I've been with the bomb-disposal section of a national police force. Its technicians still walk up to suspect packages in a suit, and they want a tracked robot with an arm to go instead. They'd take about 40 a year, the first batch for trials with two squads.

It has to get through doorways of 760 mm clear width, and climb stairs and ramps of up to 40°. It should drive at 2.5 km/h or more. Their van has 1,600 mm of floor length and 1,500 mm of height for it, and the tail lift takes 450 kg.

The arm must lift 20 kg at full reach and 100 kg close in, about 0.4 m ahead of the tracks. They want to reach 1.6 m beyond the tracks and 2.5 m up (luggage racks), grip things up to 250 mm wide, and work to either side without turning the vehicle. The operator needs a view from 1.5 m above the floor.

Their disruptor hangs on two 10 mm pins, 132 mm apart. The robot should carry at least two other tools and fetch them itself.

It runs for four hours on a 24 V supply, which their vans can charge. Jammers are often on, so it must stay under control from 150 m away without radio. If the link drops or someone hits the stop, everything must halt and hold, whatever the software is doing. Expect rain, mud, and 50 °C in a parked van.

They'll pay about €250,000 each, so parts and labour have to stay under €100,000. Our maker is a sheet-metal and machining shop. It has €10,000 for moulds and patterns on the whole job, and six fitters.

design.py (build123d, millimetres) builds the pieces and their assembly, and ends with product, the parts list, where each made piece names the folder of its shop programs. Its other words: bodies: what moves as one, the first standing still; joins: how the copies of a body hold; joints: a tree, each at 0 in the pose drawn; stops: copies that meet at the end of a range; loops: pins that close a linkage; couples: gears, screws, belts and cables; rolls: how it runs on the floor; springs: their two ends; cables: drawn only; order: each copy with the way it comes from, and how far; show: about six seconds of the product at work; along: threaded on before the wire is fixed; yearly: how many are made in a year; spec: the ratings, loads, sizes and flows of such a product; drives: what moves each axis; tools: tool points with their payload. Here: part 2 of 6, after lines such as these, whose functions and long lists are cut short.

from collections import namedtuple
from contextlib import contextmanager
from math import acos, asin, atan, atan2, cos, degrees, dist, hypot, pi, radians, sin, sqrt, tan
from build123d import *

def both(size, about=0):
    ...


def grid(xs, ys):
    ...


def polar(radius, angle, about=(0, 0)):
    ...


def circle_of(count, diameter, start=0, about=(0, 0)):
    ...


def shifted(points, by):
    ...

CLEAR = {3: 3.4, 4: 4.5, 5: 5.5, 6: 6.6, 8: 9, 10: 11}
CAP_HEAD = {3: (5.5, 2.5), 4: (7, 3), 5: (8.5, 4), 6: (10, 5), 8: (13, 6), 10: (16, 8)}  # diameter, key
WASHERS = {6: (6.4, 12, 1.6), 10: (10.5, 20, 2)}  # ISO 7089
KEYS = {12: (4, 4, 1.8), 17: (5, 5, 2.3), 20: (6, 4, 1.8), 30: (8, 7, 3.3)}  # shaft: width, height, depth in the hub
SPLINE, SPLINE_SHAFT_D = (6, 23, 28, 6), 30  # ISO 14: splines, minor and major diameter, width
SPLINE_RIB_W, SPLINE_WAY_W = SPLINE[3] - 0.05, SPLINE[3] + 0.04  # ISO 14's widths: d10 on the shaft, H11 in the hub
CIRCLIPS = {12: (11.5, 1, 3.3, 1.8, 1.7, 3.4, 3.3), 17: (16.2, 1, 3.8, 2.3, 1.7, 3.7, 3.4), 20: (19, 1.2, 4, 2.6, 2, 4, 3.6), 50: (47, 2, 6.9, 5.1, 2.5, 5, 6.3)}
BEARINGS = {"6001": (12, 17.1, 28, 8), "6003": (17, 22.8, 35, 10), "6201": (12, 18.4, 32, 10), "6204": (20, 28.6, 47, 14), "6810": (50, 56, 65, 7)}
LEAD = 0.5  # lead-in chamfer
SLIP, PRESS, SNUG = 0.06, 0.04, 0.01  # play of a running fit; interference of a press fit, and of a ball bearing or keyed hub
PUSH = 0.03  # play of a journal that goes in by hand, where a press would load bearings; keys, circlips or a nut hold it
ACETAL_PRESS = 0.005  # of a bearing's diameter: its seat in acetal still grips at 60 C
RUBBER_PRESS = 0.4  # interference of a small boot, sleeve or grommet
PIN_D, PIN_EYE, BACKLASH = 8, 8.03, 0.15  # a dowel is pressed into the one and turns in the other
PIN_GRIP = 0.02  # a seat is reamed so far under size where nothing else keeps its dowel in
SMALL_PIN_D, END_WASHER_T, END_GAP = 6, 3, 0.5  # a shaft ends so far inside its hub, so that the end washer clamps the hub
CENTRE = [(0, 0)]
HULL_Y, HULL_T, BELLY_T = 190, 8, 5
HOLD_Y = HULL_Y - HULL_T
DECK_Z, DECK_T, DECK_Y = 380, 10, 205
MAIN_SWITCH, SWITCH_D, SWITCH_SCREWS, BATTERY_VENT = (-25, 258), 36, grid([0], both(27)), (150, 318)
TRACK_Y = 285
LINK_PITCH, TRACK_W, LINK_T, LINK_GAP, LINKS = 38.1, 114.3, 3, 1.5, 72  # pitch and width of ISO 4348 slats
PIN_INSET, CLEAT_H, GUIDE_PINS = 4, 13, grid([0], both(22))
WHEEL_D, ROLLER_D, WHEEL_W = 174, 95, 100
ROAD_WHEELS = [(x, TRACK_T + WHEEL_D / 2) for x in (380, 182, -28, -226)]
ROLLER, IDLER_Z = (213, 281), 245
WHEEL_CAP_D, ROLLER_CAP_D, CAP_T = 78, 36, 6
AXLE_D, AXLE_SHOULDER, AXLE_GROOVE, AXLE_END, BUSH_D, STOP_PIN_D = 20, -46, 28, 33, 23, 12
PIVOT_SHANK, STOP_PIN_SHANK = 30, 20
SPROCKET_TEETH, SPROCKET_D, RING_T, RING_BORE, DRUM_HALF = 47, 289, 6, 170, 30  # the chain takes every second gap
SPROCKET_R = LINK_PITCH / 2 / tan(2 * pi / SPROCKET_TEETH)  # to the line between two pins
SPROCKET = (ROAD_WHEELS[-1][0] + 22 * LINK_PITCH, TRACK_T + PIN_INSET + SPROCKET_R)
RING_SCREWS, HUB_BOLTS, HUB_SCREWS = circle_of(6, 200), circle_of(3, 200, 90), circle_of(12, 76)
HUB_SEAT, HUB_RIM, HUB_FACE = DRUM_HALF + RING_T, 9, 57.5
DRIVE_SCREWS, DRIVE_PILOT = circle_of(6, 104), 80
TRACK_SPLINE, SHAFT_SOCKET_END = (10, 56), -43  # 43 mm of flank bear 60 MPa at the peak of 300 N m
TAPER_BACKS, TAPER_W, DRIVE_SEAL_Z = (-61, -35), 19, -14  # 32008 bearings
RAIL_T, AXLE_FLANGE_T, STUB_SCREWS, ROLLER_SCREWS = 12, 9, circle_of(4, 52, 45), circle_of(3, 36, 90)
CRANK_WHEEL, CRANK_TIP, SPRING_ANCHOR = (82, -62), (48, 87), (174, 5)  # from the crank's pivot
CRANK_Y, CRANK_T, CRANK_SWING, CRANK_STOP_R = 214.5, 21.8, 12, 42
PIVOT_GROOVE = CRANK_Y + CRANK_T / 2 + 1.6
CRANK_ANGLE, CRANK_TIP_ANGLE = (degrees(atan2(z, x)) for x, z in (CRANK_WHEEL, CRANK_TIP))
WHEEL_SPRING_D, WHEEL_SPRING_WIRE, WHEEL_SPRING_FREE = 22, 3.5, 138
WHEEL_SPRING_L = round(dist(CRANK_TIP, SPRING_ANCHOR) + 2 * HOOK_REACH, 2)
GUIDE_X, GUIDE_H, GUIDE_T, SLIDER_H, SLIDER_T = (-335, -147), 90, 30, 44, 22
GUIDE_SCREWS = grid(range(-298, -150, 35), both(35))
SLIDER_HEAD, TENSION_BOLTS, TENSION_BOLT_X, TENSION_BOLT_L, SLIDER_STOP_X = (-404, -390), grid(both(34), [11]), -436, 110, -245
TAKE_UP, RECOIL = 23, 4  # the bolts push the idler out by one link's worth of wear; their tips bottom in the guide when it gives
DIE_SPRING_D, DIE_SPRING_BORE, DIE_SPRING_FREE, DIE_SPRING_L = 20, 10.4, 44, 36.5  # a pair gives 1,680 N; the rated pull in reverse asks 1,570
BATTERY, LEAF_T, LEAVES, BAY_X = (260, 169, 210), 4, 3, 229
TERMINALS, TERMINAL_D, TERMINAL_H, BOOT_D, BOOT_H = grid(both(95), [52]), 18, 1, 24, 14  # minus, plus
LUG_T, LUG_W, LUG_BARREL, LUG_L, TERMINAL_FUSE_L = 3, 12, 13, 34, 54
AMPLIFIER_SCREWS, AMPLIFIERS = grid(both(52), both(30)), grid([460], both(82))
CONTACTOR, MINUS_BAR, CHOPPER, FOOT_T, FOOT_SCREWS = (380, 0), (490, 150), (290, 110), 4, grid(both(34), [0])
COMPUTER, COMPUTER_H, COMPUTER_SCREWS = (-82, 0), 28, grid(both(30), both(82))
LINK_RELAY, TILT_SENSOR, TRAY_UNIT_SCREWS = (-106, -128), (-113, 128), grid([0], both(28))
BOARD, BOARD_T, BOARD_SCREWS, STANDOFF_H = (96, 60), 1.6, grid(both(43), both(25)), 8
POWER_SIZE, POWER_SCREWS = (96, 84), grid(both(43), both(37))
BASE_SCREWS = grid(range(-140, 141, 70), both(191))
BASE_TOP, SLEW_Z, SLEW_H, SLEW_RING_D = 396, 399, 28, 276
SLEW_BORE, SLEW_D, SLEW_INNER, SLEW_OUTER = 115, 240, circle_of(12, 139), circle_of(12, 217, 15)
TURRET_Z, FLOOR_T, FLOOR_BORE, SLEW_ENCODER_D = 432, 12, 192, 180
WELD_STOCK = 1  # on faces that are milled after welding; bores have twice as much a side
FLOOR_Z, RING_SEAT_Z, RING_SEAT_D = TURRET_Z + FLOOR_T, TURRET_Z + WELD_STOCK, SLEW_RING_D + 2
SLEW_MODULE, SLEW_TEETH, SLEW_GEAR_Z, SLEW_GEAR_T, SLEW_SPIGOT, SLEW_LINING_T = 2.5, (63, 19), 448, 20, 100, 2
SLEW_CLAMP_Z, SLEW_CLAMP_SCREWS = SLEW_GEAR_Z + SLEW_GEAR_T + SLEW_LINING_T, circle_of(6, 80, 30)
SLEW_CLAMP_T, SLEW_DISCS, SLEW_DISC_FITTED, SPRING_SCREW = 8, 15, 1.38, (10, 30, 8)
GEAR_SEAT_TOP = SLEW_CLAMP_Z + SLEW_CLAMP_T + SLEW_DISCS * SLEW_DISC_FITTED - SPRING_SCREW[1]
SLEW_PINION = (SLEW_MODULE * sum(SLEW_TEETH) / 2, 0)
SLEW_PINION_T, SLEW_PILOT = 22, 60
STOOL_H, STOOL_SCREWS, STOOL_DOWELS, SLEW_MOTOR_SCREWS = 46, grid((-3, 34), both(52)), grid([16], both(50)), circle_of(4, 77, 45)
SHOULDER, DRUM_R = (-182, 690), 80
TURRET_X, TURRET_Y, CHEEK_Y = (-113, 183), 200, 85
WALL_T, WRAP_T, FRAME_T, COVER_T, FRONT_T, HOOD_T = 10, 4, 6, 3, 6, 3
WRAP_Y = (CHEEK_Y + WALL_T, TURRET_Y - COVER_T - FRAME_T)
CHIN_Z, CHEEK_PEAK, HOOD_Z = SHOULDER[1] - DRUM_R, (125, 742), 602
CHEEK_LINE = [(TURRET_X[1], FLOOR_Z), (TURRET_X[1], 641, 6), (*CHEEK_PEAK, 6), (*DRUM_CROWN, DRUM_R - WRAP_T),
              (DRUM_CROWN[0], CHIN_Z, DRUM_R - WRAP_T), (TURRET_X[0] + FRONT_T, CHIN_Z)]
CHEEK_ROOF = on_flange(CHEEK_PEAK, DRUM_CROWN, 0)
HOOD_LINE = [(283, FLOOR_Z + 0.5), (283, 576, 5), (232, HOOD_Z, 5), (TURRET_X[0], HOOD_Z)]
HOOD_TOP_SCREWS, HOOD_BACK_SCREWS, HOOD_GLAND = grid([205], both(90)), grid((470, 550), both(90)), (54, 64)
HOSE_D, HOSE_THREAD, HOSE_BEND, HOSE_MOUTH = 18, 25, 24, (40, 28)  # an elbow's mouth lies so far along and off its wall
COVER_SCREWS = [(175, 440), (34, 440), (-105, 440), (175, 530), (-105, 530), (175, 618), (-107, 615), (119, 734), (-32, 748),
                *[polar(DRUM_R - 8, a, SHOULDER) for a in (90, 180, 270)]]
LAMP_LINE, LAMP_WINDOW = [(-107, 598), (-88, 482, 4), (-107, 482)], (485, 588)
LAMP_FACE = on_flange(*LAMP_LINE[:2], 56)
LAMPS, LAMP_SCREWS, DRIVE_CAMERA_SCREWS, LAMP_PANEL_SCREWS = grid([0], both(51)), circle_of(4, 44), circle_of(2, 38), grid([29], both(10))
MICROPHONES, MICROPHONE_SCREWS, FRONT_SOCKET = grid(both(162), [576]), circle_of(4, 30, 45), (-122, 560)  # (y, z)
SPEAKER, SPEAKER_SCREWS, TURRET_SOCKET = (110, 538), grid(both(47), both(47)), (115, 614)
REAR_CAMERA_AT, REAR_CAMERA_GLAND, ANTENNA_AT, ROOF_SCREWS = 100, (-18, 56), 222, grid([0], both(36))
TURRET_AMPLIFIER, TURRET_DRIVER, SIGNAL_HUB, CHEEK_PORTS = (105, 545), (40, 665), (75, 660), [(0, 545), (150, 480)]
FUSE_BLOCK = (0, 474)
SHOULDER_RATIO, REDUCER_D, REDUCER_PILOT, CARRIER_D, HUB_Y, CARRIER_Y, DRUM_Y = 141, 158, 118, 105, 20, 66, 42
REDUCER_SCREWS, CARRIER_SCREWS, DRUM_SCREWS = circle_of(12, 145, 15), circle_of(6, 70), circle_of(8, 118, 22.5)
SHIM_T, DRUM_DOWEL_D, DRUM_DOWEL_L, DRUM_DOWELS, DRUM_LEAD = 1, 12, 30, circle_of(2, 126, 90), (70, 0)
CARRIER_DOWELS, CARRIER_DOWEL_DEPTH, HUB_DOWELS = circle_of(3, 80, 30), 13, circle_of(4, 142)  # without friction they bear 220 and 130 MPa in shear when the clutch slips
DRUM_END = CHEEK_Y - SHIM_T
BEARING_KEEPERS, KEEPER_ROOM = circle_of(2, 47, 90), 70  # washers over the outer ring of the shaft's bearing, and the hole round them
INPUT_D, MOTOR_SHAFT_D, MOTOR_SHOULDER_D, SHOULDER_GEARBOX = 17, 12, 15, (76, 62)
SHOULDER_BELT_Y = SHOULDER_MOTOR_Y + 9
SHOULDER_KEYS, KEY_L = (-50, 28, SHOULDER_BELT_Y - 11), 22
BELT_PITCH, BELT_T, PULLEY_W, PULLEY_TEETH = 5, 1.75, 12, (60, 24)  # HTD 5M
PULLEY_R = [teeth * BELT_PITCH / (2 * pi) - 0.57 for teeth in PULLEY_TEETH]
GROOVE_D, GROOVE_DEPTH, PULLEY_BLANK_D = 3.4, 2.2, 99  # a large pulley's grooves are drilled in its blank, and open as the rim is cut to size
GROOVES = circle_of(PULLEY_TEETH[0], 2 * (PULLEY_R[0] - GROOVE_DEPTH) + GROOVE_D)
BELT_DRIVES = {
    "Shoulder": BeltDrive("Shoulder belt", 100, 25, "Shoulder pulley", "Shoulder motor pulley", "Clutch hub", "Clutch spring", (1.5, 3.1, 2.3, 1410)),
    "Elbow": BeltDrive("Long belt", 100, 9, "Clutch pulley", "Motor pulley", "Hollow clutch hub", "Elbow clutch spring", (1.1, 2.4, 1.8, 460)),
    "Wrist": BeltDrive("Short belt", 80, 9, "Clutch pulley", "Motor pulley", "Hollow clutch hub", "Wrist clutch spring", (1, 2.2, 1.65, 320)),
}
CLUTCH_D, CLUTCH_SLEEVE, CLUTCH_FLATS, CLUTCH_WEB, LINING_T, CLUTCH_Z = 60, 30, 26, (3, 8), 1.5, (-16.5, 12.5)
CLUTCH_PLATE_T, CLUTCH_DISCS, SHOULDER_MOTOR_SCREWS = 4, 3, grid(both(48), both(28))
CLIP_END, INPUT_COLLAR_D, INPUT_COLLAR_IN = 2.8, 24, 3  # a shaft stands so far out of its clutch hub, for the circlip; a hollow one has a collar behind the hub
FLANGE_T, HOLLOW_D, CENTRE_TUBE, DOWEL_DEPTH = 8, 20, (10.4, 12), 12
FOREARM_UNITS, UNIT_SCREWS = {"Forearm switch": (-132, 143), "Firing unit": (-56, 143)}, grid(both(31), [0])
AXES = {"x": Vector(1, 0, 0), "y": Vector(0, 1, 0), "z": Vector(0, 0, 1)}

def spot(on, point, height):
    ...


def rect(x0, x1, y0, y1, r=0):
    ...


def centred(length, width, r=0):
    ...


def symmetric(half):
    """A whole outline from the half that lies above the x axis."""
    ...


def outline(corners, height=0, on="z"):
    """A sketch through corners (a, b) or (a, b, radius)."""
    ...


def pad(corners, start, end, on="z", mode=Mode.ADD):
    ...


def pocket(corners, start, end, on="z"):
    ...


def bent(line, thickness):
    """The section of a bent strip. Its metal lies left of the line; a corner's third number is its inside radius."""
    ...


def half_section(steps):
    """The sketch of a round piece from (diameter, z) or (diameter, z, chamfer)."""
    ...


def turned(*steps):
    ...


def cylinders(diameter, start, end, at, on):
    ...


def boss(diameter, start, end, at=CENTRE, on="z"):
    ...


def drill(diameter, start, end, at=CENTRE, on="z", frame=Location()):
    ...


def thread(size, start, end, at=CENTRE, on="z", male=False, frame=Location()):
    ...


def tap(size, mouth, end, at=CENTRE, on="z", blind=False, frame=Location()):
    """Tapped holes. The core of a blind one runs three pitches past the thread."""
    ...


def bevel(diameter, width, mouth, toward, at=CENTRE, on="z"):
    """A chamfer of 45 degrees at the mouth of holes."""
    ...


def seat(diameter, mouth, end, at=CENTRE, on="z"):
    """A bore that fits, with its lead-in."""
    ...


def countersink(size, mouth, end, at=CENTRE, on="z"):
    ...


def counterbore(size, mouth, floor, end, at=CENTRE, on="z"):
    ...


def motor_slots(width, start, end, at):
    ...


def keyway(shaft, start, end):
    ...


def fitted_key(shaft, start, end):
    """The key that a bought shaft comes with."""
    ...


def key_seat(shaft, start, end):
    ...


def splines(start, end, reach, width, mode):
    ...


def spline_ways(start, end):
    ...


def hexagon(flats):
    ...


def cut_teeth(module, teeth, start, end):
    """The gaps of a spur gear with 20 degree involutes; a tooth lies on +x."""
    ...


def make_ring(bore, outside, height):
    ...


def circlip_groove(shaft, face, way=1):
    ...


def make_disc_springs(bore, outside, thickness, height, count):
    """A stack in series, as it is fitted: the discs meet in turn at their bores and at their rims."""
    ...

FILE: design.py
# Track


def link_frames(idler_x):
    """The track's length round its wheels, and each link's frame in side view: x on the line of the pins, y outward."""
    wheel_r, roller_r = WHEEL_D / 2 - PIN_INSET, ROLLER_D / 2 - PIN_INSET
    wheels = [(SPROCKET, SPROCKET_R), (ROLLER, roller_r), ((idler_x, IDLER_Z), wheel_r), (ROAD_WHEELS[-1], wheel_r)]
    frames, run, normal = [], 0, -90
    for (a, radius), (b, next_radius) in zip(wheels, wheels[1:] + wheels[:1]):
        leaves = degrees(atan2(b[1] - a[1], b[0] - a[0]) - acos((radius - next_radius) / dist(a, b)))
        wrap, per_degree = (leaves - normal) % 360, LINK_PITCH / degrees(2 * atan(LINK_PITCH / 2 / radius))
        arc, straight = wrap * per_degree, sqrt(dist(a, b) ** 2 - (radius - next_radius) ** 2)
        while (along := len(frames) * LINK_PITCH - run) < arc + straight:
            angle = normal + min(along, arc) / per_degree
            frames.append(Pos(*polar(max(along - arc, 0), angle + 90, polar(radius, angle, a))) * Rot(0, 0, angle - 90))
        run, normal = run + arc + straight, normal + wrap
    return run, frames[:LINKS]


def taut_idler(x=-370):
    """Where the idler stands when the track is taut."""
    for _ in range(8):
        x += (link_frames(x)[0] - LINKS * LINK_PITCH) / 1.7
    return round(x, 1), IDLER_Z


IDLER = taut_idler()
LINK_FRAMES = link_frames(IDLER[0])[1]


def make_track_chain():
    with BuildPart() as link:
        pad(rect(*both((LINK_PITCH - LINK_GAP) / 2), PIN_INSET, PIN_INSET + LINK_T), *both(TRACK_W / 2))
        boss(7, PIN_INSET, PIN_INSET - 16, GUIDE_PINS, "y")
        add([Solid.make_cone(3.5, 1.5, 6, Plane(spot("y", p, PIN_INSET - 16), z_dir=-AXES["y"])) for p in GUIDE_PINS])
    with BuildPart() as pin:
        turned((0, -37), (9, -37), (9, -15), (13, -15), (13, 15), (9, 15), (9, 37), (0, 37))
    with BuildPart() as chain:
        hinges = [max((a * Pos(-LINK_PITCH / 2, 0)).position, (b * Pos(LINK_PITCH / 2, 0)).position, key=lambda p: dist((p.X, p.Y), SPROCKET))
                  for a, b in zip(LINK_FRAMES, LINK_FRAMES[1:] + LINK_FRAMES[:1])]
        add([frame * link.part for frame in LINK_FRAMES] + [Pos(hinge) * pin.part for hinge in hinges])
    return chain.part


def make_track_cleat():
    with BuildPart() as cleat:
        loft([outline(centred(33, 114), 0), outline(centred(21, 106), CLEAT_H)], ruled=True)
        for flank in both(18):  # clear of the hinges' knuckles
            loft([outline(rect(*both(4, flank), *both(15)), 0), outline(rect(*both(5, flank), *both(17)), CLEAT_H)], ruled=True, mode=Mode.SUBTRACT)
    return cleat.part


def track_wheel(diameter, waist, number, cap):
    """Two rims for the slats and a rib for the hinges, with grooves between them for the guide pins."""
    bore, width = round(BEARINGS[number][2] * (1 - ACETAL_PRESS), 2), BEARINGS[number][3]
    face, rim, rib = WHEEL_W / 2, 38, diameter - 22
    outside = [(diameter, face, 1), (diameter, rim, LEAD), (waist, rim), (waist, 18), (rib, 18, 1)]
    inner, outer = AXLE_SHOULDER + width, AXLE_GROOVE - width
    with BuildPart() as wheel:
        turned(*[(s[0], -s[1], *s[2:]) for s in outside], *reversed(outside), (cap, face, LEAD), (cap, face - CAP_T), (bore, face - CAP_T, LEAD),
               (bore, outer), (bore - 5, outer), (bore - 5, inner), (bore, inner), (bore, -face, LEAD))
    return wheel.part


def make_road_wheel():
    return track_wheel(WHEEL_D, 110, "6204", WHEEL_CAP_D)


def make_return_roller():
    return track_wheel(ROLLER_D, 44, "6001", ROLLER_CAP_D)


def hub_cap(diameter):
    with BuildPart() as cap:
        turned((0, 0), (diameter + 2 * PRESS, 0, LEAD), (diameter + 2 * PRESS, CAP_T), (0, CAP_T))
        tap(4, CAP_T, 0, [(0, diameter / 2 - 6)])  # for a screw that jacks it out
    return cap.part


def make_wheel_cap():
    return hub_cap(WHEEL_CAP_D)


def make_roller_cap():
    return hub_cap(ROLLER_CAP_D)


def journal(diameter, shoulder):
    """The steps of an axle from its shoulder out, with the circlip's groove."""
    groove, thickness, *_ = CIRCLIPS[diameter]
    beyond = AXLE_GROOVE + thickness + 0.1
    return [(shoulder, AXLE_SHOULDER), (diameter, AXLE_SHOULDER), (diameter, AXLE_GROOVE), (groove, AXLE_GROOVE),
            (groove, beyond), (diameter, beyond), (diameter, AXLE_END, 1), (0, AXLE_END)]


def make_stub_axle():
    foot = HULL_Y + RAIL_T - TRACK_Y
    with BuildPart() as axle:
        turned((0, foot - 8), (20, foot - 8, LEAD), (20, foot), (68, foot), (68, foot + AXLE_FLANGE_T, LEAD), (28, foot + AXLE_FLANGE_T), *journal(AXLE_D, 28))
        drill(CLEAR[8], foot, foot + AXLE_FLANGE_T, STUB_SCREWS)
    return axle.part


def pressed_axle(inner_y, outer_y):
    start, end = inner_y - TRACK_Y, outer_y - TRACK_Y
    with BuildPart() as axle:
        turned((0, start), (AXLE_D + PRESS, start, 1), (AXLE_D + PRESS, end), (27, end), *journal(AXLE_D, 27))
    return axle.part


def make_crank_axle():
    return pressed_axle(*both(CRANK_T / 2, CRANK_Y))


def make_idler_axle():
    return pressed_axle(HULL_Y + 1, HULL_Y + SLIDER_T - 0.1)


def make_roller_axle():
    foot = HULL_Y - TRACK_Y
    with BuildPart() as axle:
        turned((0, foot), (48, foot), (48, foot + AXLE_FLANGE_T, LEAD), (17, foot + AXLE_FLANGE_T), *journal(12, 17))
        drill(CLEAR[6], foot, foot + AXLE_FLANGE_T, ROLLER_SCREWS)
    return axle.part


def make_bell_crank():
    half = CRANK_T / 2
    with BuildPart() as crank:
        with BuildSketch(Plane.XY.offset(-half)) as arms:
            for end, angle, width in ((CRANK_WHEEL, CRANK_ANGLE, 36), (CRANK_TIP, CRANK_TIP_ANGLE, 22)):
                with Locations((end[0] / 2, end[1] / 2)):
                    SlotCenterToCenter(hypot(*end), width, rotation=angle)
            fillet(arms.vertices().sort_by_distance((22, 10, 0))[0], 10)
            fillet(arms.vertices().sort_by_distance((-3, 18, 0))[0], 10)
            with Locations(polar(CRANK_STOP_R * cos(radians(CRANK_SWING / 2)), CRANK_ANGLE - CRANK_SWING / 2)):  # the stop pin's slot
                SlotCenterToCenter(2 * CRANK_STOP_R * sin(radians(CRANK_SWING / 2)) - 1, STOP_PIN_D + 1, rotation=CRANK_ANGLE - CRANK_SWING / 2 + 90, mode=Mode.SUBTRACT)
        extrude(amount=CRANK_T)
        pocket([polar(32 * sqrt(2), CRANK_TIP_ANGLE + a, CRANK_TIP) for a in (45, 135, 225, 315)], -6, 6)  # fork for the spring's eye
        for diameter, at in ((BUSH_D, CENTRE), (AXLE_D, [CRANK_WHEEL])):
            seat(diameter, half, -half, at)
            bevel(diameter, LEAD, -half, half, at)
        drill(PIN_D, -half, half, [CRANK_TIP])
    return crank.part


def make_wheel_spring():
    """Its coils as a tube, with an eye at each end."""
    coil, inside = WHEEL_SPRING_D - WHEEL_SPRING_WIRE, WHEEL_SPRING_D - 2 * WHEEL_SPRING_WIRE
    with BuildPart() as spring:
        pad(rect(*both(coil / 2), 0, WHEEL_SPRING_L, coil / 2), *both(WHEEL_SPRING_WIRE / 2), "y")
        drill(inside, *both(WHEEL_SPRING_WIRE / 2), grid([0], (coil / 2, WHEEL_SPRING_L - coil / 2)), "y")
        boss(WHEEL_SPRING_D, coil, WHEEL_SPRING_L - coil)
        drill(inside, coil, WHEEL_SPRING_L - coil)
    return spring.part


def make_shoulder_screw(diameter, length, size):
    tip = -size - 5
    with BuildPart() as screw:
        turned((0, tip), (size, tip, LEAD), (size, 0), (diameter - 0.04, 0), (diameter - 0.04, length), (1.5 * diameter, length),
               (1.5 * diameter, length + 6, LEAD), (0, length + 6))
        pocket(hexagon(diameter / 2), length + 2, length + 6)
        thread(size, 0, tip, male=True)
    return screw.part


def make_crank_pin():
    with BuildPart() as pin:
        turned((0, -22), (PIN_D + PRESS, -22, LEAD), (PIN_D + PRESS, 0), (14, 0), (14, 2.5, 1), (0, 2.5))
    return pin.part


def hull_shank(diameter):
    """The steps of a head and shank that are pressed from inside through hull side and axle rail; z runs outboard from the middle of the hull."""
    return [(0, HOLD_Y - 4), (diameter + 6, HOLD_Y - 4, LEAD), (diameter + 6, HOLD_Y), (diameter + PRESS, HOLD_Y), (diameter + PRESS, HULL_Y + RAIL_T, LEAD)]


def make_crank_pivot():
    groove, clip, *_ = CIRCLIPS[AXLE_D]
    running, beyond = AXLE_D - SLIP, PIVOT_GROOVE + clip + 0.1
    with BuildPart() as pivot:
        turned(*hull_shank(PIVOT_SHANK), (running, HULL_Y + RAIL_T), (running, PIVOT_GROOVE),
               (groove, PIVOT_GROOVE), (groove, beyond), (running, beyond), (running, beyond + 3, 1), (0, beyond + 3))
    return pivot.part


def make_stop_pin():
    with BuildPart() as pin:
        turned(*hull_shank(STOP_PIN_SHANK), (STOP_PIN_D, HULL_Y + RAIL_T), (STOP_PIN_D, CRANK_Y + 3, 1), (0, CRANK_Y + 3))
    return pin.part


def make_crank_bush():
    with BuildPart() as bush:
        turned((AXLE_D, -10), (BUSH_D, -10, 0.4), (BUSH_D, 0), (30, 0), (30, 1.5), (AXLE_D, 1.5))
    return bush.part


def make_tensioner_guide():
    with BuildPart() as guide:
        pad(rect(*GUIDE_X, *both(GUIDE_H / 2), 3), 0, GUIDE_T)
        pocket(rect(*GUIDE_X, *both(SLIDER_H / 2)), 0, SLIDER_T)
        counterbore(6, GUIDE_T, GUIDE_T - 7, 0, GUIDE_SCREWS)
        drill(10.5, GUIDE_X[0], TENSION_BOLT_X + TENSION_BOLT_L + RECOIL, TENSION_BOLTS, "x")
        drill(PIN_D - PIN_GRIP, SLIDER_T, GUIDE_T, [(SLIDER_STOP_X, 0)])
    return guide.part


def make_tensioner_slider():
    (front, back), half = SLIDER_HEAD, SLIDER_H / 2 - 0.1
    with BuildPart() as slider:
        pad(symmetric([(-175, half, 3), (back, half, 6), (back, 47), (front, 47, 3)]), 0.1, SLIDER_T - 0.1)
        seat(AXLE_D, SLIDER_T - 0.1, 0, [(IDLER[0], 0)])
        pocket(rect(SLIDER_STOP_X - RECOIL - 8, SLIDER_STOP_X + TAKE_UP + 4, *both(4.5), 4.5), 9, SLIDER_T)  # a dowel keeps it in while the track is off
        tap(10, front, back, TENSION_BOLTS, "x")
        drill(8.5, front, front + 10, [(0, SLIDER_T / 2)], "x")
    return slider.part


def make_tensioner_spring():
    """Its coils as a grooved tube."""
    coils, gap = 6, 1.6
    with BuildPart() as spring:
        add(make_ring(DIE_SPRING_BORE, DIE_SPRING_D, DIE_SPRING_L))
        for k in range(1, coils):
            low, high = both(gap / 2, k * DIE_SPRING_L / coils)
            revolve(half_section([(DIE_SPRING_D, low), (DIE_SPRING_D - 5, low), (DIE_SPRING_D - 5, high), (DIE_SPRING_D, high)]), Axis.Z, mode=Mode.SUBTRACT)
    return spring.part


# Sprocket and track drive


def make_sprocket_ring():
    with BuildPart() as ring:
        turned((RING_BORE + 0.3, 0), (SPROCKET_D, 0), (SPROCKET_D, RING_T), (RING_BORE + 0.3, RING_T))
        drill(13, 0, RING_T, circle_of(SPROCKET_TEETH, 2 * hypot(SPROCKET_R, LINK_PITCH / 2) + 3.9, 90))
        countersink(6, RING_T, 0, RING_SCREWS)
        drill(CLEAR[10], 0, RING_T, HUB_BOLTS)
    return ring.part


def make_sprocket_drum():
    """It turns freely on the shaft when the hub's three bolts are out, for towing."""
    with BuildPart() as drum:
        turned((156, -HUB_SEAT), (RING_BORE, -HUB_SEAT, LEAD), (RING_BORE, -DRUM_HALF), (226, -DRUM_HALF), (226, DRUM_HALF), (RING_BORE, DRUM_HALF),
               (RING_BORE, HUB_SEAT - 0.2, LEAD), (86, HUB_SEAT - 0.2), (86, 20, LEAD), (156, 20))
        for way in both(1):
            tap(6, way * DRUM_HALF, way * (DRUM_HALF - 13), RING_SCREWS, blind=True)
        tap(10, DRUM_HALF, DRUM_HALF - 23, HUB_BOLTS, blind=True)
    return drum.part


def make_sprocket_hub():
    with BuildPart() as hub:
        turned((0, HUB_SEAT), (228, HUB_SEAT, LEAD), (228, HUB_SEAT + HUB_RIM, 4), (160, HUB_SEAT + HUB_RIM), (160, HUB_FACE, 7), (0, HUB_FACE))
        drill(CLEAR[10], HUB_SEAT, HUB_FACE, HUB_BOLTS)
        counterbore(5, HUB_FACE, HUB_FACE - 5.5, HUB_SEAT, HUB_SCREWS)
        bevel(CAP_HEAD[5][0] + 1, LEAD, HUB_FACE, HUB_SEAT, HUB_SCREWS)
    return hub.part


def make_sprocket_shaft():
    inner, outer = TAPER_BACKS[0] - TAPER_W, TAPER_BACKS[1] + TAPER_W
    with BuildPart() as shaft:
        turned((SPLINE[1], inner - 11, LEAD), (40, inner - 11, 1), (40, outer), (50, outer, 1), (50, 12), (89.5, 12), (89.5, 19.9), (86 - SLIP, 19.9),
               (86 - SLIP, HUB_SEAT, LEAD), (36, HUB_SEAT), (36, -5), (29, -5), (29, SHAFT_SOCKET_END), (SPLINE[1], SHAFT_SOCKET_END))
        thread(40, inner - 11, inner + 1, male=True)
        spline_ways(inner - 11, SHAFT_SOCKET_END)
        tap(5, HUB_SEAT, HUB_SEAT - 11, HUB_SCREWS, blind=True)
    return shaft.part


def make_drive_housing():
    foot, (inner, outer), mouth, cup = HULL_Y - TRACK_Y, TAPER_BACKS, DRIVE_SEAL_Z + 9, 68 - PRESS
    with BuildPart() as housing:
        turned((cup, foot - 4, LEAD), (DRIVE_PILOT, foot - 4, LEAD), (DRIVE_PILOT, foot), (122, foot), (122, foot + 10, LEAD), (84, foot + 10), (84, mouth, 1),
               (72, mouth, LEAD), (72, DRIVE_SEAL_Z), (cup, DRIVE_SEAL_Z, LEAD), (cup, outer), (62, outer), (62, inner), (cup, inner))
        drill(CLEAR[8], foot, foot + 10, DRIVE_SCREWS)
    return housing.part


def make_taper_bearing_cup():
    with BuildPart() as cup:
        turned((56.5, 0), (68, 0, 1), (68, 14.5), (63.75, 14.5))
    return cup.part


def make_taper_bearing_cone():
    with BuildPart() as cone:
        turned((40, 0), (48, 0), (48, 2), (57.46, 2), (63.96, 15), (53, 17), (53, TAPER_W), (40, TAPER_W, 1))
    return cone.part


def make_track_gearmotor():
    with BuildPart() as unit:
        turned((0, -55), (120, -55, 3), (120, 0), (DRIVE_PILOT, 0), (DRIVE_PILOT, 3, LEAD), (0, 3))  # planetary stages
        drill(SPLINE_SHAFT_D + 0.1, -30, 3)
        pad(centred(84, 84, 8), -137, -55)  # bevel stage
        pad(rect(-40, 40, -136, -56, 10), 42, 150, "y")  # motor
        boss(76, 150, 180, [(0, -96)], "y")  # brake
        boss(50, 180, 195, [(0, -96)], "y")  # encoder
        tap(8, 0, -16, DRIVE_SCREWS)
    return unit.part


def make_spline_shaft(shoulder, end):
    with BuildPart() as shaft:
        boss(SPLINE[1] + SNUG, shoulder, end)
        splines(shoulder, end, SPLINE[2] / 2, SPLINE_RIB_W, Mode.ADD)
        revolve(half_section([(0, shoulder), (SPLINE[2], shoulder), (SPLINE[2], end, LEAD), (0, end)]), Axis.Z, mode=Mode.INTERSECT)
        boss(SPLINE_SHAFT_D, -20, shoulder)
        tap(4, end, end - 15, blind=True)
    return shaft.part


def make_pulley_shaft(shoulder, hub):
    """A motor's keyed shaft, with a shoulder behind the hub and a DIN 332 D centre hole for the end screw."""
    end = shoulder + hub - END_GAP
    with BuildPart() as shaft:
        turned((0, -20), (MOTOR_SHOULDER_D, -20), (MOTOR_SHOULDER_D, shoulder), (MOTOR_SHAFT_D, shoulder), (MOTOR_SHAFT_D, end, LEAD), (0, end))
        fitted_key(MOTOR_SHAFT_D, shoulder + 0.5, end - 0.6)
        tap(4, end, end - 15, blind=True)
    return shaft.part


def make_roll_motor_shaft():
    with BuildPart() as shaft:
        turned((0, -20), (MOTOR_SHAFT_D + SNUG, -20), (MOTOR_SHAFT_D + SNUG, 36, LEAD), (0, 36))
        fitted_key(MOTOR_SHAFT_D, 12, 25)
    return shaft.part


# Electric units


def make_battery():
    top = BATTERY[2] + TERMINAL_H
    with BuildPart() as block:
        pad(centred(*BATTERY[:2], 8), 0, BATTERY[2])
        fillet(block.edges().group_by(Axis.Z)[0], 4)
        boss(TERMINAL_D, BATTERY[2], top, TERMINALS)
        tap(6, top, top - 14, TERMINALS)
    return block.part


def lug_palm():
    boss(TERMINAL_D, 0, LUG_T)
    pad(rect(0, 20, *both(LUG_W / 2)), 0, LUG_T)
    drill(CLEAR[6], 0, LUG_T)


def make_battery_lug():
    with BuildPart() as lug:
        lug_palm()
        boss(LUG_BARREL - 1, 14, LUG_L, [(0, LUG_BARREL / 2)], "x")
    return lug.part


def make_terminal_fuse():
    with BuildPart() as fuse:
        lug_palm()
        pad(rect(14, TERMINAL_FUSE_L, *both(BOOT_D / 2), 3), 0, LUG_BARREL)
    return fuse.part


def make_terminal_boot():
    """It grips the screw's head, and its skirt covers the lug."""
    grip, under_head = CAP_HEAD[6][0] - RUBBER_PRESS, TERMINAL_H + LUG_T + WASHERS[6][2]
    with BuildPart() as boot:
        turned((TERMINAL_D + 1, 0), (BOOT_D, 0), (BOOT_D, BOOT_H, 2), (0, BOOT_H), (0, BOOT_H - 2), (grip, BOOT_H - 2), (grip, under_head, LEAD), (TERMINAL_D + 1, under_head))
        pocket(rect(0, BOOT_D, *both(LUG_W / 2)), 0, TERMINAL_H + LUG_T)
    return boot.part


def make_main_switch():
    with BuildPart() as switch:
        pad(centred(42, 68, 16), 0, FOOT_T)
        turned((0, -45), (SWITCH_D, -45, 2), (SWITCH_D, FOOT_T), (26, FOOT_T), (26, 16, 2), (0, 16))
        pad(centred(40, 9, 4), 16, 32)  # key
        drill(CLEAR[5], 0, FOOT_T, SWITCH_SCREWS)
    return switch.part


def make_forearm_unit():
    with BuildPart() as unit:
        pad(centred(70, 30, 4), 0, FOOT_T)
        pad(centred(54, 30, 3), FOOT_T, 40)
        drill(CLEAR[3], 0, FOOT_T, UNIT_SCREWS)
    return unit.part


def make_amplifier():
    with BuildPart() as unit:
        pad(centred(116, 80, 4), 0, FOOT_T)
        pad(centred(92, 80, 4), FOOT_T, 34)
        with Locations((0, 0, 34)), GridLocations(10, 0, 8, 1):
            Box(5, 80, 12, mode=Mode.SUBTRACT)
        drill(CLEAR[4], 0, FOOT_T, AMPLIFIER_SCREWS)
    return unit.part


def make_contactor():
    with BuildPart() as unit:
        pad(centred(80, 30, 6), 0, FOOT_T)
        boss(54, 0, 38)
        drill(CLEAR[4], 0, FOOT_T, FOOT_SCREWS)
    return unit.part


def make_fuse():
    with BuildPart() as unit:
        pad(centred(80, 30, 6), 0, FOOT_T)
        pad(centred(56, 30, 3), FOOT_T, 28)
        drill(CLEAR[4], 0, FOOT_T, FOOT_SCREWS)
    return unit.part


def make_brake_chopper():
    with BuildPart() as unit:
        pad(centred(80, 50, 4), 0, FOOT_T)
        pad(centred(56, 50, 3), FOOT_T, 30)
        with Locations((0, 0, 30)), GridLocations(10, 0, 5, 1):
            Box(5, 50, 10, mode=Mode.SUBTRACT)
        drill(CLEAR[4], 0, FOOT_T, FOOT_SCREWS)
    return unit.part


def make_tray_unit(width, height):
    with BuildPart() as unit:
        pad(centred(width, 66, 4), 0, FOOT_T)
        pad(centred(width, 44, 3), FOOT_T, height)
        drill(CLEAR[4], 0, FOOT_T, TRAY_UNIT_SCREWS)
    return unit.part


def make_computer():
    with BuildPart() as unit:
        pad(centred(84, 176, 4), 0, FOOT_T)
        pad(centred(84, 150, 4), FOOT_T, COMPUTER_H)
        with Locations((0, 0, COMPUTER_H)), GridLocations(10, 0, 7, 1):
            Box(5, 150, 8, mode=Mode.SUBTRACT)
        drill(CLEAR[4], 0, FOOT_T, COMPUTER_SCREWS)
    return unit.part


def bare_board(size, holes):
    with BuildPart() as board:
        pad(centred(*size), 0, BOARD_T)
        drill(3.2, 0, BOARD_T, holes)
    return board.part


def make_driver_board():
    return bare_board(BOARD, BOARD_SCREWS)


def make_power_board():
    return bare_board(POWER_SIZE, POWER_SCREWS)


def make_standoff(height):
    with BuildPart() as post:
        pad(hexagon(5.5), 0, height)
        boss(3, -3.5, 0)
        thread(3, 0, -3.5, male=True)
        tap(3, height, height - 6)
    return post.part


def panel_shank(size):
    boss(size, -13, 0)
    thread(size, 0, -13, male=True)


def make_socket():
    with BuildPart() as socket:
        turned((0, 0), (32, 0), (32, 3, 1), (22, 3), (22, 7), (26, 7), (26, 20, 2), (0, 20))
        panel_shank(16)
    return socket.part


def make_front_connector():
    """An angled housing, with its plug hanging down."""
    with BuildPart() as connector:
        pad(rect(*both(13), -36, 28, 3), 0, 24)
        boss(22, -58, -36, [(0, 12)], "y")
        boss(13, -76, -58, [(0, 12)], "y")
        panel_shank(16)
    return connector.part


def make_firing_post():
    with BuildPart() as post:
        turned((0, -8), (6, -8), (6, 0), (12, 0), (12, 3), (9, 3), (9, 8, 1), (4, 8), (4, 2), (0, 2))
        thread(6, 0, -8, male=True)
    return post.part


def make_battery_vent():
    with BuildPart() as vent:
        pad(hexagon(20), 0, 4)
        turned((0, 4), (18, 4), (18, 9, 2), (0, 9))
        panel_shank(16)
        drill(6, -13, 7)
        drill(2, *both(9), [(0, 5.5)], "x")
    return vent.part


def make_status_lamp():
    with BuildPart() as lamp:
        turned((0, 0), (20, 0), (20, 3), (16, 3), (16, 9, 4), (0, 9))
        panel_shank(16)
    return lamp.part


def make_cable_gland():
    with BuildPart() as gland:
        pad(hexagon(20), 0, 4)
        turned((0, 4), (19, 4), (19, 18, 2), (0, 18))
        panel_shank(16)
        drill(10.5, -13, 18)
    return gland.part


def make_stop_button():
    with BuildPart() as button:
        turned((0, -40), (20, -40), (20, 0), (29.5, 0), (29.5, 11), (18, 11), (18, 20), (30, 20), (30, 36, 4), (0, 36))
        panel_shank(22)
    return button.part

# Slewing joint


def make_turret_base():
    with BuildPart() as base:
        pad(centred(310, 404, 10), DECK_Z, BASE_TOP)
        boss(162, BASE_TOP, SLEW_Z)
        boss(SLEW_BORE - SLIP, SLEW_Z, SLEW_Z + 6)
        seat(60, SLEW_Z + 6, DECK_Z)
        counterbore(8, DECK_Z, DECK_Z + 9, SLEW_Z, SLEW_INNER)
        drill(CLEAR[8], DECK_Z, BASE_TOP, BASE_SCREWS)
    return base.part


def make_slewing_outer_ring():
    with BuildPart() as ring:
        turned((182, 0), (SLEW_D, 0, 1), (SLEW_D, SLEW_H, 1), (182, SLEW_H), (182, 20), (194, 14), (182, 8))
        counterbore(8, 0, 8.6, SLEW_H, SLEW_OUTER)
    return ring.part


def make_slewing_inner_ring():
    with BuildPart() as ring:
        turned((SLEW_BORE, 0, 1), (174, 0), (174, 8), (181.9, 8), (193.9, 14), (181.9, 20), (174, 20), (174, SLEW_H), (SLEW_BORE, SLEW_H, 1))
        tap(8, 0, SLEW_H, SLEW_INNER)
    return ring.part


def make_turret_ring():
    """Its collar centres the turret's floor and the encoder's stator on the bearing."""
    low, lip, collar, bore = BASE_TOP + 1, SLEW_Z + SLEW_H, FLOOR_BORE - SLIP, SLEW_ENCODER_D + SLIP
    with BuildPart() as ring:
        turned((SLEW_D, low, 1), (SLEW_RING_D, low, LEAD), (SLEW_RING_D, RING_SEAT_Z, LEAD), (collar, RING_SEAT_Z), (collar, FLOOR_Z - 1, 1),
               (bore, FLOOR_Z - 1, LEAD), (bore, lip), (SLEW_D, lip))
        drill(CLEAR[8], lip, RING_SEAT_Z, SLEW_OUTER)
    return ring.part


def make_gear_seat():
    low, face, top = SLEW_Z + SLEW_H, SLEW_GEAR_Z - SLEW_LINING_T, GEAR_SEAT_TOP
    with BuildPart() as hub:
        turned((56, low - 3, 2), (SLEW_BORE - SLIP, low - 3, LEAD), (SLEW_BORE - SLIP, low), (162 + PRESS, low), (162 + PRESS, face, LEAD),
               (SLEW_SPIGOT - SLIP, face), (SLEW_SPIGOT - SLIP, top, LEAD), (56, top, 2))
        counterbore(8, face, face - 11, low, SLEW_INNER)
        tap(8, top, top - 18, SLEW_CLAMP_SCREWS, blind=True)
    return hub.part


def make_slew_lining():
    return make_ring(SLEW_SPIGOT + 0.3, 148, SLEW_LINING_T)


def spur_gear(module, teeth, width, bore):
    tip = module * (teeth + 2)
    with BuildPart() as gear:
        turned((bore, 0, LEAD), (tip, 0), (tip, width), (bore, width, LEAD))
        cut_teeth(module, teeth, 0, width)
        if bore in KEYS:
            keyway(bore, 0, width)
    return gear.part


def make_slew_gear():
    return spur_gear(SLEW_MODULE, SLEW_TEETH[0], SLEW_GEAR_T, SLEW_SPIGOT)


def make_slew_pinion():
    with BuildPart() as pinion:
        add(spur_gear(SLEW_MODULE, SLEW_TEETH[1], SLEW_PINION_T, SPLINE[1]))
        spline_ways(0, SLEW_PINION_T)
    return pinion.part


def make_slew_clamp():
    with BuildPart() as plate:
        turned((56, 0), (148, 0), (148, SLEW_CLAMP_T), (56, SLEW_CLAMP_T))
        drill(SPRING_SCREW[0] + 0.3, 0, SLEW_CLAMP_T, SLEW_CLAMP_SCREWS)
    return plate.part


def make_motor_stool():
    with BuildPart() as stool:
        pad(centred(92, 120, 8), STOOL_H - 10, STOOL_H)
        for side in both(1):
            pad(rect(-12, 46, *both(11, side * 49), 8), 0, STOOL_H)
        seat(SLEW_PILOT, STOOL_H, STOOL_H - 10)
        countersink(6, STOOL_H - 10, STOOL_H, SLEW_MOTOR_SCREWS)
        drill(CLEAR[6], 0, STOOL_H, STOOL_SCREWS)
        drill(PIN_D, 0, STOOL_H, STOOL_DOWELS)
    return stool.part


def gearhead(diameter, length, pilot, shaft):
    turned((0, -length), (diameter, -length, 1), (diameter, 0, LEAD), (pilot, 0), (pilot, 2, LEAD), (shaft + 0.1, 2), (shaft + 0.1, -20), (0, -20))


def make_slew_gearmotor():
    with BuildPart() as unit:
        gearhead(90, 62, SLEW_PILOT, SPLINE_SHAFT_D)
        pad(centred(70, 72, 6), -109, -62)  # worm stage
        boss(52, 35, 140, [(0, -76)], "x")  # motor
        boss(44, 140, 162, [(0, -66)], "x")  # brake
        tap(6, 0, -12, SLEW_MOTOR_SCREWS)
    return unit.part


# Turret


def belt_centres(name):
    spare = (BELT_DRIVES[name].teeth - sum(PULLEY_TEETH) / 2) * BELT_PITCH
    return round((spare + sqrt(spare**2 - 8 * (PULLEY_R[0] - PULLEY_R[1]) ** 2)) / 4, 1)


SHOULDER_MOTOR = (SHOULDER[0] + belt_centres("Shoulder"), SHOULDER[1])


def outside_of(line, thickness):
    """The corners of a bent strip's outer face."""
    return bent(line, thickness)[: len(line)]


def cheek_outline(front, bottom):
    return [*outside_of(CHEEK_LINE, WRAP_T)[1:-1], (front, CHIN_Z), (front, bottom)]


def make_turret_floor():
    with BuildPart() as floor:
        tail = HOOD_LINE[0][0] + HOOD_T
        pad(symmetric([(tail, WRAP_Y[0], 3), (TURRET_X[1], WRAP_Y[0], 3), (TURRET_X[1], WRAP_Y[1]), (TURRET_X[0], WRAP_Y[1])]), 0, FLOOR_T)
        boss(SLEW_RING_D, 0, FLOOR_T)  # its lip covers the bright ring
        drill(RING_SEAT_D, 0, WELD_STOCK)
        drill(FLOOR_BORE, 0, FLOOR_T)
        drill(PIN_D, 0, FLOOR_T, shifted(STOOL_DOWELS, SLEW_PINION))
        tap(8, WELD_STOCK, FLOOR_T, SLEW_OUTER)
        tap(6, 0, FLOOR_T, shifted(STOOL_SCREWS, SLEW_PINION))
    return floor.part


def make_turret_front():
    with BuildPart() as plate:
        pad(rect(*both(WRAP_Y[1]), FLOOR_Z, CHIN_Z), 0, FRONT_T)
        for heights in (LAMP_WINDOW, (HOOD_Z, CHIN_Z)):
            pocket(rect(*both(CHEEK_Y), *heights), 0, FRONT_T)
        drill(16.4, 0, FRONT_T, [*MICROPHONES, FRONT_SOCKET])
        tap(3, FRONT_T, 0, [p for place in MICROPHONES for p in shifted(MICROPHONE_SCREWS, place)])
    return plate.part


def cheek_wall(carries_motor):
    with BuildPart() as wall:
        pad([*cheek_outline(TURRET_X[0] + FRONT_T, FLOOR_Z), (HOOD_LINE[0][0], FLOOR_Z), *HOOD_LINE[1:3], (TURRET_X[1], HOOD_Z)], 0, WALL_T)
        drill(KEEPER_ROOM if carries_motor else 40, 0, WALL_T, [SHOULDER])
        drill(40, 0, WALL_T, [CHEEK_PORTS[1]])
        pocket(shifted(centred(110, 60, 20), CHEEK_PORTS[0]), 0, WALL_T)
        drill(CLEAR[8], 0, WALL_T, shifted(DRUM_SCREWS, SHOULDER))
        drill(DRUM_DOWEL_D, 0, WALL_T, shifted(DRUM_DOWELS, SHOULDER))
        tap(4, HOOD_Z, HOOD_Z - 9, [(HOOD_TOP_SCREWS[0][0], WALL_T / 2)], "y", blind=True)
        tap(4, HOOD_LINE[0][0], HOOD_LINE[0][0] - 9, [(z, WALL_T / 2) for z, y in HOOD_BACK_SCREWS if y > 0], "x", blind=True)
        if carries_motor:
            tap(6, 0, WALL_T, shifted(SHOULDER_MOTOR_SCREWS, SHOULDER_MOTOR))
            tap(4, 0, WALL_T, shifted(FOOT_SCREWS, SIGNAL_HUB))
        else:
            drill(6.6, 0, WALL_T, shifted([DRUM_LEAD], SHOULDER))  # for the encoder's lead
            tap(4, WALL_T, 0, shifted(AMPLIFIER_SCREWS, TURRET_AMPLIFIER) + shifted(FOOT_SCREWS, FUSE_BLOCK))
            tap(3, WALL_T, 0, shifted(BOARD_SCREWS, TURRET_DRIVER))
    return wall.part


def make_right_cheek_wall():
    return cheek_wall(True)


def make_left_cheek_wall():
    return cheek_wall(False)


def cheek_wrap(fittings):
    with BuildPart() as wrap:
        pad(bent(CHEEK_LINE, WRAP_T), *both((WRAP_Y[1] - WRAP_Y[0]) / 2))
        for along in fittings:
            tap(4, 0, -WRAP_T, ROOF_SCREWS, frame=CHEEK_ROOF * Pos(along, 0))
            drill(9, 0, -WRAP_T, frame=CHEEK_ROOF * Pos(along, 0))
    return wrap.part


def make_right_cheek_wrap():
    return cheek_wrap([REAR_CAMERA_AT, ANTENNA_AT])


def make_left_cheek_wrap():
    return cheek_wrap([])


def rim(corners, width, thickness):
    """A plate of that outline with all but a rim cut out."""
    plain = [(*c[:2], c[2] - width if len(c) > 2 and c[2] > 2 * width else 5) for c in corners]
    inside = bent([*plain[-2:], *plain], width)[len(plain) + 2:][1:-1]
    pad(corners, 0, thickness)
    pocket(inside, 0, thickness)


def make_cheek_frame():
    with BuildPart() as frame:
        rim([*cheek_outline(TURRET_X[0], TURRET_Z), (TURRET_X[1], TURRET_Z)], 14, FRAME_T)
        tap(4, FRAME_T, 0, COVER_SCREWS)
    return frame.part


def turret_cover(opening, place, fixings):
    with BuildPart() as cover:
        pad([*cheek_outline(TURRET_X[0], TURRET_Z), (TURRET_X[1], TURRET_Z)], 0, COVER_T)
        drill(CLEAR[4], 0, COVER_T, COVER_SCREWS)
        drill(opening, 0, COVER_T, [place])
        if fixings:
            tap(4, COVER_T, 0, shifted(fixings, place))
    return cover.part


def make_right_turret_cover():
    return turret_cover(62, SPEAKER, SPEAKER_SCREWS)


def make_left_turret_cover():
    return turret_cover(16.4, TURRET_SOCKET, [])


def make_turret_hood():
    back = HOOD_LINE[0][0]
    with BuildPart() as hood:
        pad(bent(HOOD_LINE[::-1], HOOD_T), *both(WRAP_Y[0]))
        for side in both(1):
            pocket(rect(TURRET_X[0], TURRET_X[1] + 1, side * (CHEEK_Y - 0.5), side * WRAP_Y[0]), HOOD_Z, HOOD_Z + HOOD_T, "y")
        drill(CLEAR[4], HOOD_Z, HOOD_Z + HOOD_T, HOOD_TOP_SCREWS, "y")
        drill(CLEAR[4] + 0.3, back, back + HOOD_T, HOOD_BACK_SCREWS, "x")
        drill(HOSE_THREAD + 0.4, HOOD_Z, HOOD_Z + HOOD_T, [HOOD_GLAND], "y")
    return hood.part


def make_lamp_panel():
    with BuildPart() as panel:
        pad(bent(LAMP_LINE, HOOD_T), *both(CHEEK_Y))
        drill(29, 0, -HOOD_T, LAMPS + CENTRE, frame=LAMP_FACE)
        tap(3, 0, -HOOD_T, [p for lamp in LAMPS for p in shifted(LAMP_SCREWS, lamp)] + DRIVE_CAMERA_SCREWS + LAMP_PANEL_SCREWS, frame=LAMP_FACE)
    return panel.part


def round_fitting(diameter, height, window, holes, tail):
    """A lamp, camera or microphone with a round flange, and its tail behind the panel."""
    with BuildPart() as fitting:
        turned((0, -tail[1]), (tail[0], -tail[1]), (tail[0], 0), (diameter, 0), (diameter, height, 1), (window, height), (window, 2), (0, 2))
        drill(CLEAR[3], 0, height, holes)
    return fitting.part


def make_lens(diameter, floor):
    with BuildPart() as lens:
        turned((0, floor), (diameter, floor), (diameter, floor + 2), (0.6 * diameter, floor + 3), (0, floor + 3))
    return lens.part


def make_signal_hub():
    with BuildPart() as unit:
        pad(centred(80, 60, 4), 0, 4)
        pad(centred(56, 60, 4), 4, 44)
        drill(CLEAR[4], 0, 4, FOOT_SCREWS)
    return unit.part


def make_hose_fitting():
    (reach, height), bore = HOSE_MOUTH, HOSE_THREAD - 5
    collar = height - HOSE_BEND
    with BuildPart() as fitting:
        with BuildSketch(Plane.XY.offset(collar)):
            Circle(HOSE_THREAD / 2)
            Circle(bore / 2, mode=Mode.SUBTRACT)
        revolve(axis=Axis((HOSE_BEND, 0, collar), AXES["y"]), revolution_arc=90)
        pad(hexagon(28), 0, collar)
        panel_shank(HOSE_THREAD)
        drill(bore, -13, collar)
        boss(HOSE_THREAD + 1, HOSE_BEND, reach, [(0, height)], "x")
        drill(bore, HOSE_BEND, reach, [(0, height)], "x")
    return fitting.part


def make_speaker():
    with BuildPart() as speaker:
        pad(centred(114, 114, 3), 0, 5)
        turned((0, -30), (60, -30), (60, 5), (104, 5), (102, 12), (96, 12), (94, 5.5), (76, 5.5), (76, 16), (26, 27), (0, 27))
        drill(CLEAR[4], 0, 5, SPEAKER_SCREWS)
    return speaker.part


def make_rear_camera():
    with BuildPart() as camera:
        pad(centred(50, 84, 3), 0, 4)
        pad(centred(50, 58, 3), 4, 32)
        looking_back = Pos(22, 0, 58) * Rot(0, -109, 0)
        add([looking_back * barrel for barrel in cylinders(38, 50, 118, grid([0], both(22)), "z")])
        pad([(25, 30), (25, 62), (8, 76), (-42, 62), (-42, 22), (-25, 22)], *both(29), "y")
        pad(shifted(hexagon(11), REAR_CAMERA_GLAND), 25, 31, "x")
        drill(6.2, 25, 31, [REAR_CAMERA_GLAND], "x")
        drill(30, 114, 118, grid([0], both(22)), frame=looking_back)
        drill(CLEAR[4], 0, 4, ROOF_SCREWS)
    return camera.part


def make_satellite_antenna():
    with BuildPart() as antenna:
        pad(centred(70, 84, 4), 0, 4)
        loft([outline(centred(58, 56, 5), 4), outline(centred(32, 30, 4), 34)], ruled=True)
        drill(CLEAR[4], 0, 4, ROOF_SCREWS)
    return antenna.part


# Shoulder; z runs outboard from the middle of the arm


def make_drum_half():
    floor, outside = CARRIER_Y - 2, 2 * DRUM_R - 4
    with BuildPart() as drum:
        turned((146 - PRESS, DRUM_Y, LEAD), (outside, DRUM_Y, 1), (outside, DRUM_END, 1), (35 - SNUG, DRUM_END, LEAD), (35 - SNUG, DRUM_END - 10), (30, DRUM_END - 10),
               (30, CARRIER_Y), (CARRIER_D, CARRIER_Y), (CARRIER_D, floor, LEAD), (146 - PRESS, floor))
        counterbore(10, DRUM_END, DRUM_END - 11, CARRIER_Y, CARRIER_SCREWS)
        tap(8, DRUM_END, floor, DRUM_SCREWS)
        tap(4, DRUM_END, CARRIER_Y, BEARING_KEEPERS)
        drill(DRUM_DOWEL_D, floor - 1, DRUM_END, DRUM_DOWELS + CARRIER_DOWELS)
        drill(4.5, floor, DRUM_END, [DRUM_LEAD])  # for the encoder's lead
    return drum.part


def make_drum_shim():
    """Its thickness is picked to suit each welded turret, so that the screws pull nothing through the main bearings."""
    with BuildPart() as shim:
        turned((KEEPER_ROOM, 0), (2 * DRUM_R - 6, 0), (2 * DRUM_R - 6, SHIM_T), (KEEPER_ROOM, SHIM_T))
        for diameter, holes in ((CLEAR[8], DRUM_SCREWS), (DRUM_DOWEL_D + 0.5, DRUM_DOWELS), (10, [DRUM_LEAD])):
            drill(diameter, 0, SHIM_T, holes)
    return shim.part


def make_shoulder_reducer_case():
    with BuildPart() as case:
        turned((105.2, 5.9), (32, 5.9), (32, 1), (REDUCER_PILOT - SLIP, 1, LEAD), (REDUCER_PILOT - SLIP, HUB_Y), (REDUCER_D, HUB_Y), (REDUCER_D, 32, 1), (130, 32), (130, 60, LEAD),
               (105.2, 60), (105.2, 36), (112, 36), (112, 26), (105.2, 26))
        drill(CLEAR[6], HUB_Y, 32, REDUCER_SCREWS)
        drill(PIN_D, HUB_Y, 32, HUB_DOWELS)
    return case.part


def make_shoulder_reducer_carrier():
    with BuildPart() as carrier:
        turned((32, 6), (CARRIER_D, 6), (CARRIER_D, 26.05), (111.9, 26.05), (111.9, 35.95), (CARRIER_D, 35.95), (CARRIER_D, CARRIER_Y, LEAD), (32, CARRIER_Y))
        tap(10, CARRIER_Y, CARRIER_Y - 20, CARRIER_SCREWS)
        drill(DRUM_DOWEL_D, CARRIER_Y - CARRIER_DOWEL_DEPTH, CARRIER_Y, CARRIER_DOWELS)
    return carrier.part


def make_shoulder_reducer_input():
    with BuildPart() as sleeve:
        turned((INPUT_D, 2, LEAD), (31.9, 2), (31.9, 58), (INPUT_D, 58, LEAD))
        keyway(INPUT_D, 2, 58)
    return sleeve.part


def make_shoulder_shaft():
    """Only its bearing is pressed on, which two washers hold in the right drum. It slides into the reducers and the clutch hub."""
    end = SHOULDER_BELT_Y + CLUTCH_Z[1] + CLIP_END
    with BuildPart() as shaft:
        turned((0, -58), (INPUT_D - PUSH, -58, 1), (INPUT_D - PUSH, end, LEAD), (0, end))
        boss(INPUT_D + SNUG, DRUM_END - 12, DRUM_END + 2)
        for face, way in zip(CLUTCH_Z, both(1)):
            circlip_groove(INPUT_D, SHOULDER_BELT_Y + face, way)
        for start in SHOULDER_KEYS:
            key_seat(INPUT_D, start, start + KEY_L)
    return shaft.part


def make_shoulder_gearmotor():
    side, width = SHOULDER_GEARBOX
    with BuildPart() as unit:
        pad(centred(side, side, 6), -width, 0)
        pad(centred(116, side, 6), -width, 8 - width)
        boss(60, side / 2, 165, [(0, -width / 2)], "y")
        boss(54, 165, 205, [(0, -width / 2)], "y")  # brake and encoder
        drill(MOTOR_SHOULDER_D + 0.1, -20, 0)
        motor_slots(CLEAR[6], -width, 0, SHOULDER_MOTOR_SCREWS)
    return unit.part


# Slip clutch and belt drive, alike at shoulder, elbow and wrist


def clutch_hub(shaft):
    (foot, top), face = CLUTCH_Z, CLUTCH_WEB[1] + LINING_T
    with BuildPart() as hub:
        turned((shaft, foot, LEAD), (CLUTCH_SLEEVE, foot, 1), (CLUTCH_SLEEVE, -1), (CLUTCH_SLEEVE - SLIP, -1), (CLUTCH_SLEEVE - SLIP, face),
               (CLUTCH_D, face), (CLUTCH_D, top, LEAD), (shaft, top, LEAD))
        thread(CLUTCH_SLEEVE, foot, -2, male=True)
        keyway(shaft, foot, top)
        for side in both(1):  # flats for the pressure plate
            pocket(rect(*both(CLUTCH_SLEEVE / 2), side * CLUTCH_FLATS / 2, side * CLUTCH_SLEEVE), foot, CLUTCH_WEB[0] - 0.5)
    return hub.part


def make_clutch_hub():
    return clutch_hub(INPUT_D)


def make_hollow_clutch_hub():
    return clutch_hub(HOLLOW_D)


def make_clutch_lining():
    return make_ring(CLUTCH_SLEEVE + 1, CLUTCH_D, LINING_T)


def make_clutch_plate():
    """It turns with the hub, so that slipping doesn't undo the nut. The nut is trimmed to the measured slip torque."""
    with BuildPart() as plate:
        with BuildSketch():
            Circle(CLUTCH_D / 2)
        extrude(amount=CLUTCH_PLATE_T)
        with BuildSketch():
            Circle(CLUTCH_SLEEVE / 2 + 0.2)
            Rectangle(CLUTCH_D, CLUTCH_FLATS + 0.4, mode=Mode.INTERSECT)
        extrude(amount=CLUTCH_PLATE_T, mode=Mode.SUBTRACT)
    return plate.part


def make_clutch_spring(name):
    thickness, _, fitted, _ = BELT_DRIVES[name].disc
    return make_disc_springs(CLUTCH_SLEEVE + 0.5, CLUTCH_D, thickness, fitted, CLUTCH_DISCS)


def pulley_width(name):
    return BELT_DRIVES[name].width + 3


def pulley_faces(name):
    return both(pulley_width(name) / 2, PULLEY_W / 2)


def pulley_blank(name, outside=PULLEY_BLANK_D):
    recess, (low, high), (back, front) = CLUTCH_D + 4, CLUTCH_WEB, pulley_faces(name)
    with BuildPart() as blank:
        turned((recess, back), (outside, back), (outside, front), (recess, front), (recess, high),
               (CLUTCH_SLEEVE, high, LEAD), (CLUTCH_SLEEVE, low), (recess, low))
    return blank.part


def toothed_pulley(name):
    with BuildPart() as pulley:
        add(pulley_blank(name, 2 * PULLEY_R[0]))
        drill(GROOVE_D, *pulley_faces(name), GROOVES)
    return pulley.part


def make_clutch_pulley():
    return toothed_pulley("Elbow")


def make_shoulder_pulley():
    return toothed_pulley("Shoulder")


def make_motor_pulley(name):
    teeth, (back, front) = 2 * PULLEY_R[1], pulley_faces(name)
    with BuildPart() as pulley:
        turned((MOTOR_SHAFT_D, back), (42, back), (42, back + 1), (teeth, back + 1), (teeth, front - 1), (42, front - 1), (42, front), (MOTOR_SHAFT_D, front))
        drill(3.2, back + 1, front - 1, circle_of(PULLEY_TEETH[1], teeth - 1.2))
        keyway(MOTOR_SHAFT_D, back, front)
    return pulley.part


def make_belt(name):
    centres = belt_centres(name)
    leaves = degrees(acos((PULLEY_R[0] - PULLEY_R[1]) / centres))
    with BuildPart() as belt:
        with BuildSketch(Plane.XY.offset(PULLEY_W / 2)):
            for back, mode in ((BELT_T, Mode.ADD), (0, Mode.SUBTRACT)):
                with BuildLine():
                    large = CenterArc((0, 0), PULLEY_R[0] + back, leaves, 360 - 2 * leaves)
                    small = CenterArc((centres, 0), PULLEY_R[1] + back, -leaves, 2 * leaves)
                    Line(large @ 1, small @ 0)
                    Line(small @ 1, large @ 0)
                make_face(mode=mode)
        extrude(amount=BELT_DRIVES[name].width / 2, both=True)
    return belt.part


# Hollow reducers and their gearmotors


def pulley_depth(unit):
    """How far the belt's pulleys lie behind the reducer's seat."""
    return unit.wall + unit.gearbox[1] + 1


def gearbox_screws(unit):
    return grid(both(unit.gearbox[0] / 2 - 7), both(unit.gearbox[0] / 2 - 7))


def make_reducer_case(unit):
    with BuildPart() as case:
        turned((HOLLOW_D + 0.1, -unit.depth), (unit.body, -unit.depth, 1), (unit.body, 0), (unit.flange, 0), (unit.flange, FLANGE_T, LEAD),
               (unit.output + 0.1, FLANGE_T), (unit.output + 0.1, 0), (unit.output + 8.1, 0), (unit.output + 8.1, -12), (HOLLOW_D + 0.1, -12))
        drill(CLEAR[5], 0, FLANGE_T, [*unit.screws, unit.lead])
        drill(SMALL_PIN_D, 0, FLANGE_T, unit.pins)
        drill(INPUT_COLLAR_D + 0.1, -unit.depth, INPUT_COLLAR_IN + 0.1 - unit.depth)
    return case.part


def make_reducer_output(unit):
    """Its centre tube keeps the cables off the fast input shaft."""
    (bore, tube), mouth = CENTRE_TUBE, -pulley_depth(unit) - CLUTCH_Z[1] - CLIP_END - 0.2
    with BuildPart() as output:
        turned((HOLLOW_D + 0.1, -11.95), (unit.output + 8, -11.95), (unit.output + 8, -0.05), (unit.output, -0.05), (unit.output, unit.height, LEAD),
               (36, unit.height, 1), (36, 3), (bore, 3, 1), (bore, mouth, LEAD), (tube, mouth), (tube, 0), (HOLLOW_D + 0.1, 0))
        tap(unit.bolt, unit.height, unit.height - 14, unit.bolts)
        drill(PIN_D, unit.height, unit.height - DOWEL_DEPTH, unit.dowels)
    return output.part


def make_reducer_input(unit):
    foot, face = (-pulley_depth(unit) - z for z in CLUTCH_Z)
    end, collar, bore = face - CLIP_END, INPUT_COLLAR_IN - unit.depth, CENTRE_TUBE[1] + 1
    with BuildPart() as shaft:
        turned((bore, end), (HOLLOW_D - PUSH, end, LEAD), (HOLLOW_D - PUSH, foot), (INPUT_COLLAR_D, foot), (INPUT_COLLAR_D, collar),
               (HOLLOW_D, collar), (HOLLOW_D, -1), (bore, -1))
        circlip_groove(HOLLOW_D, face, -1)
        fitted_key(HOLLOW_D, face + 3, face + 23)
    return shaft.part
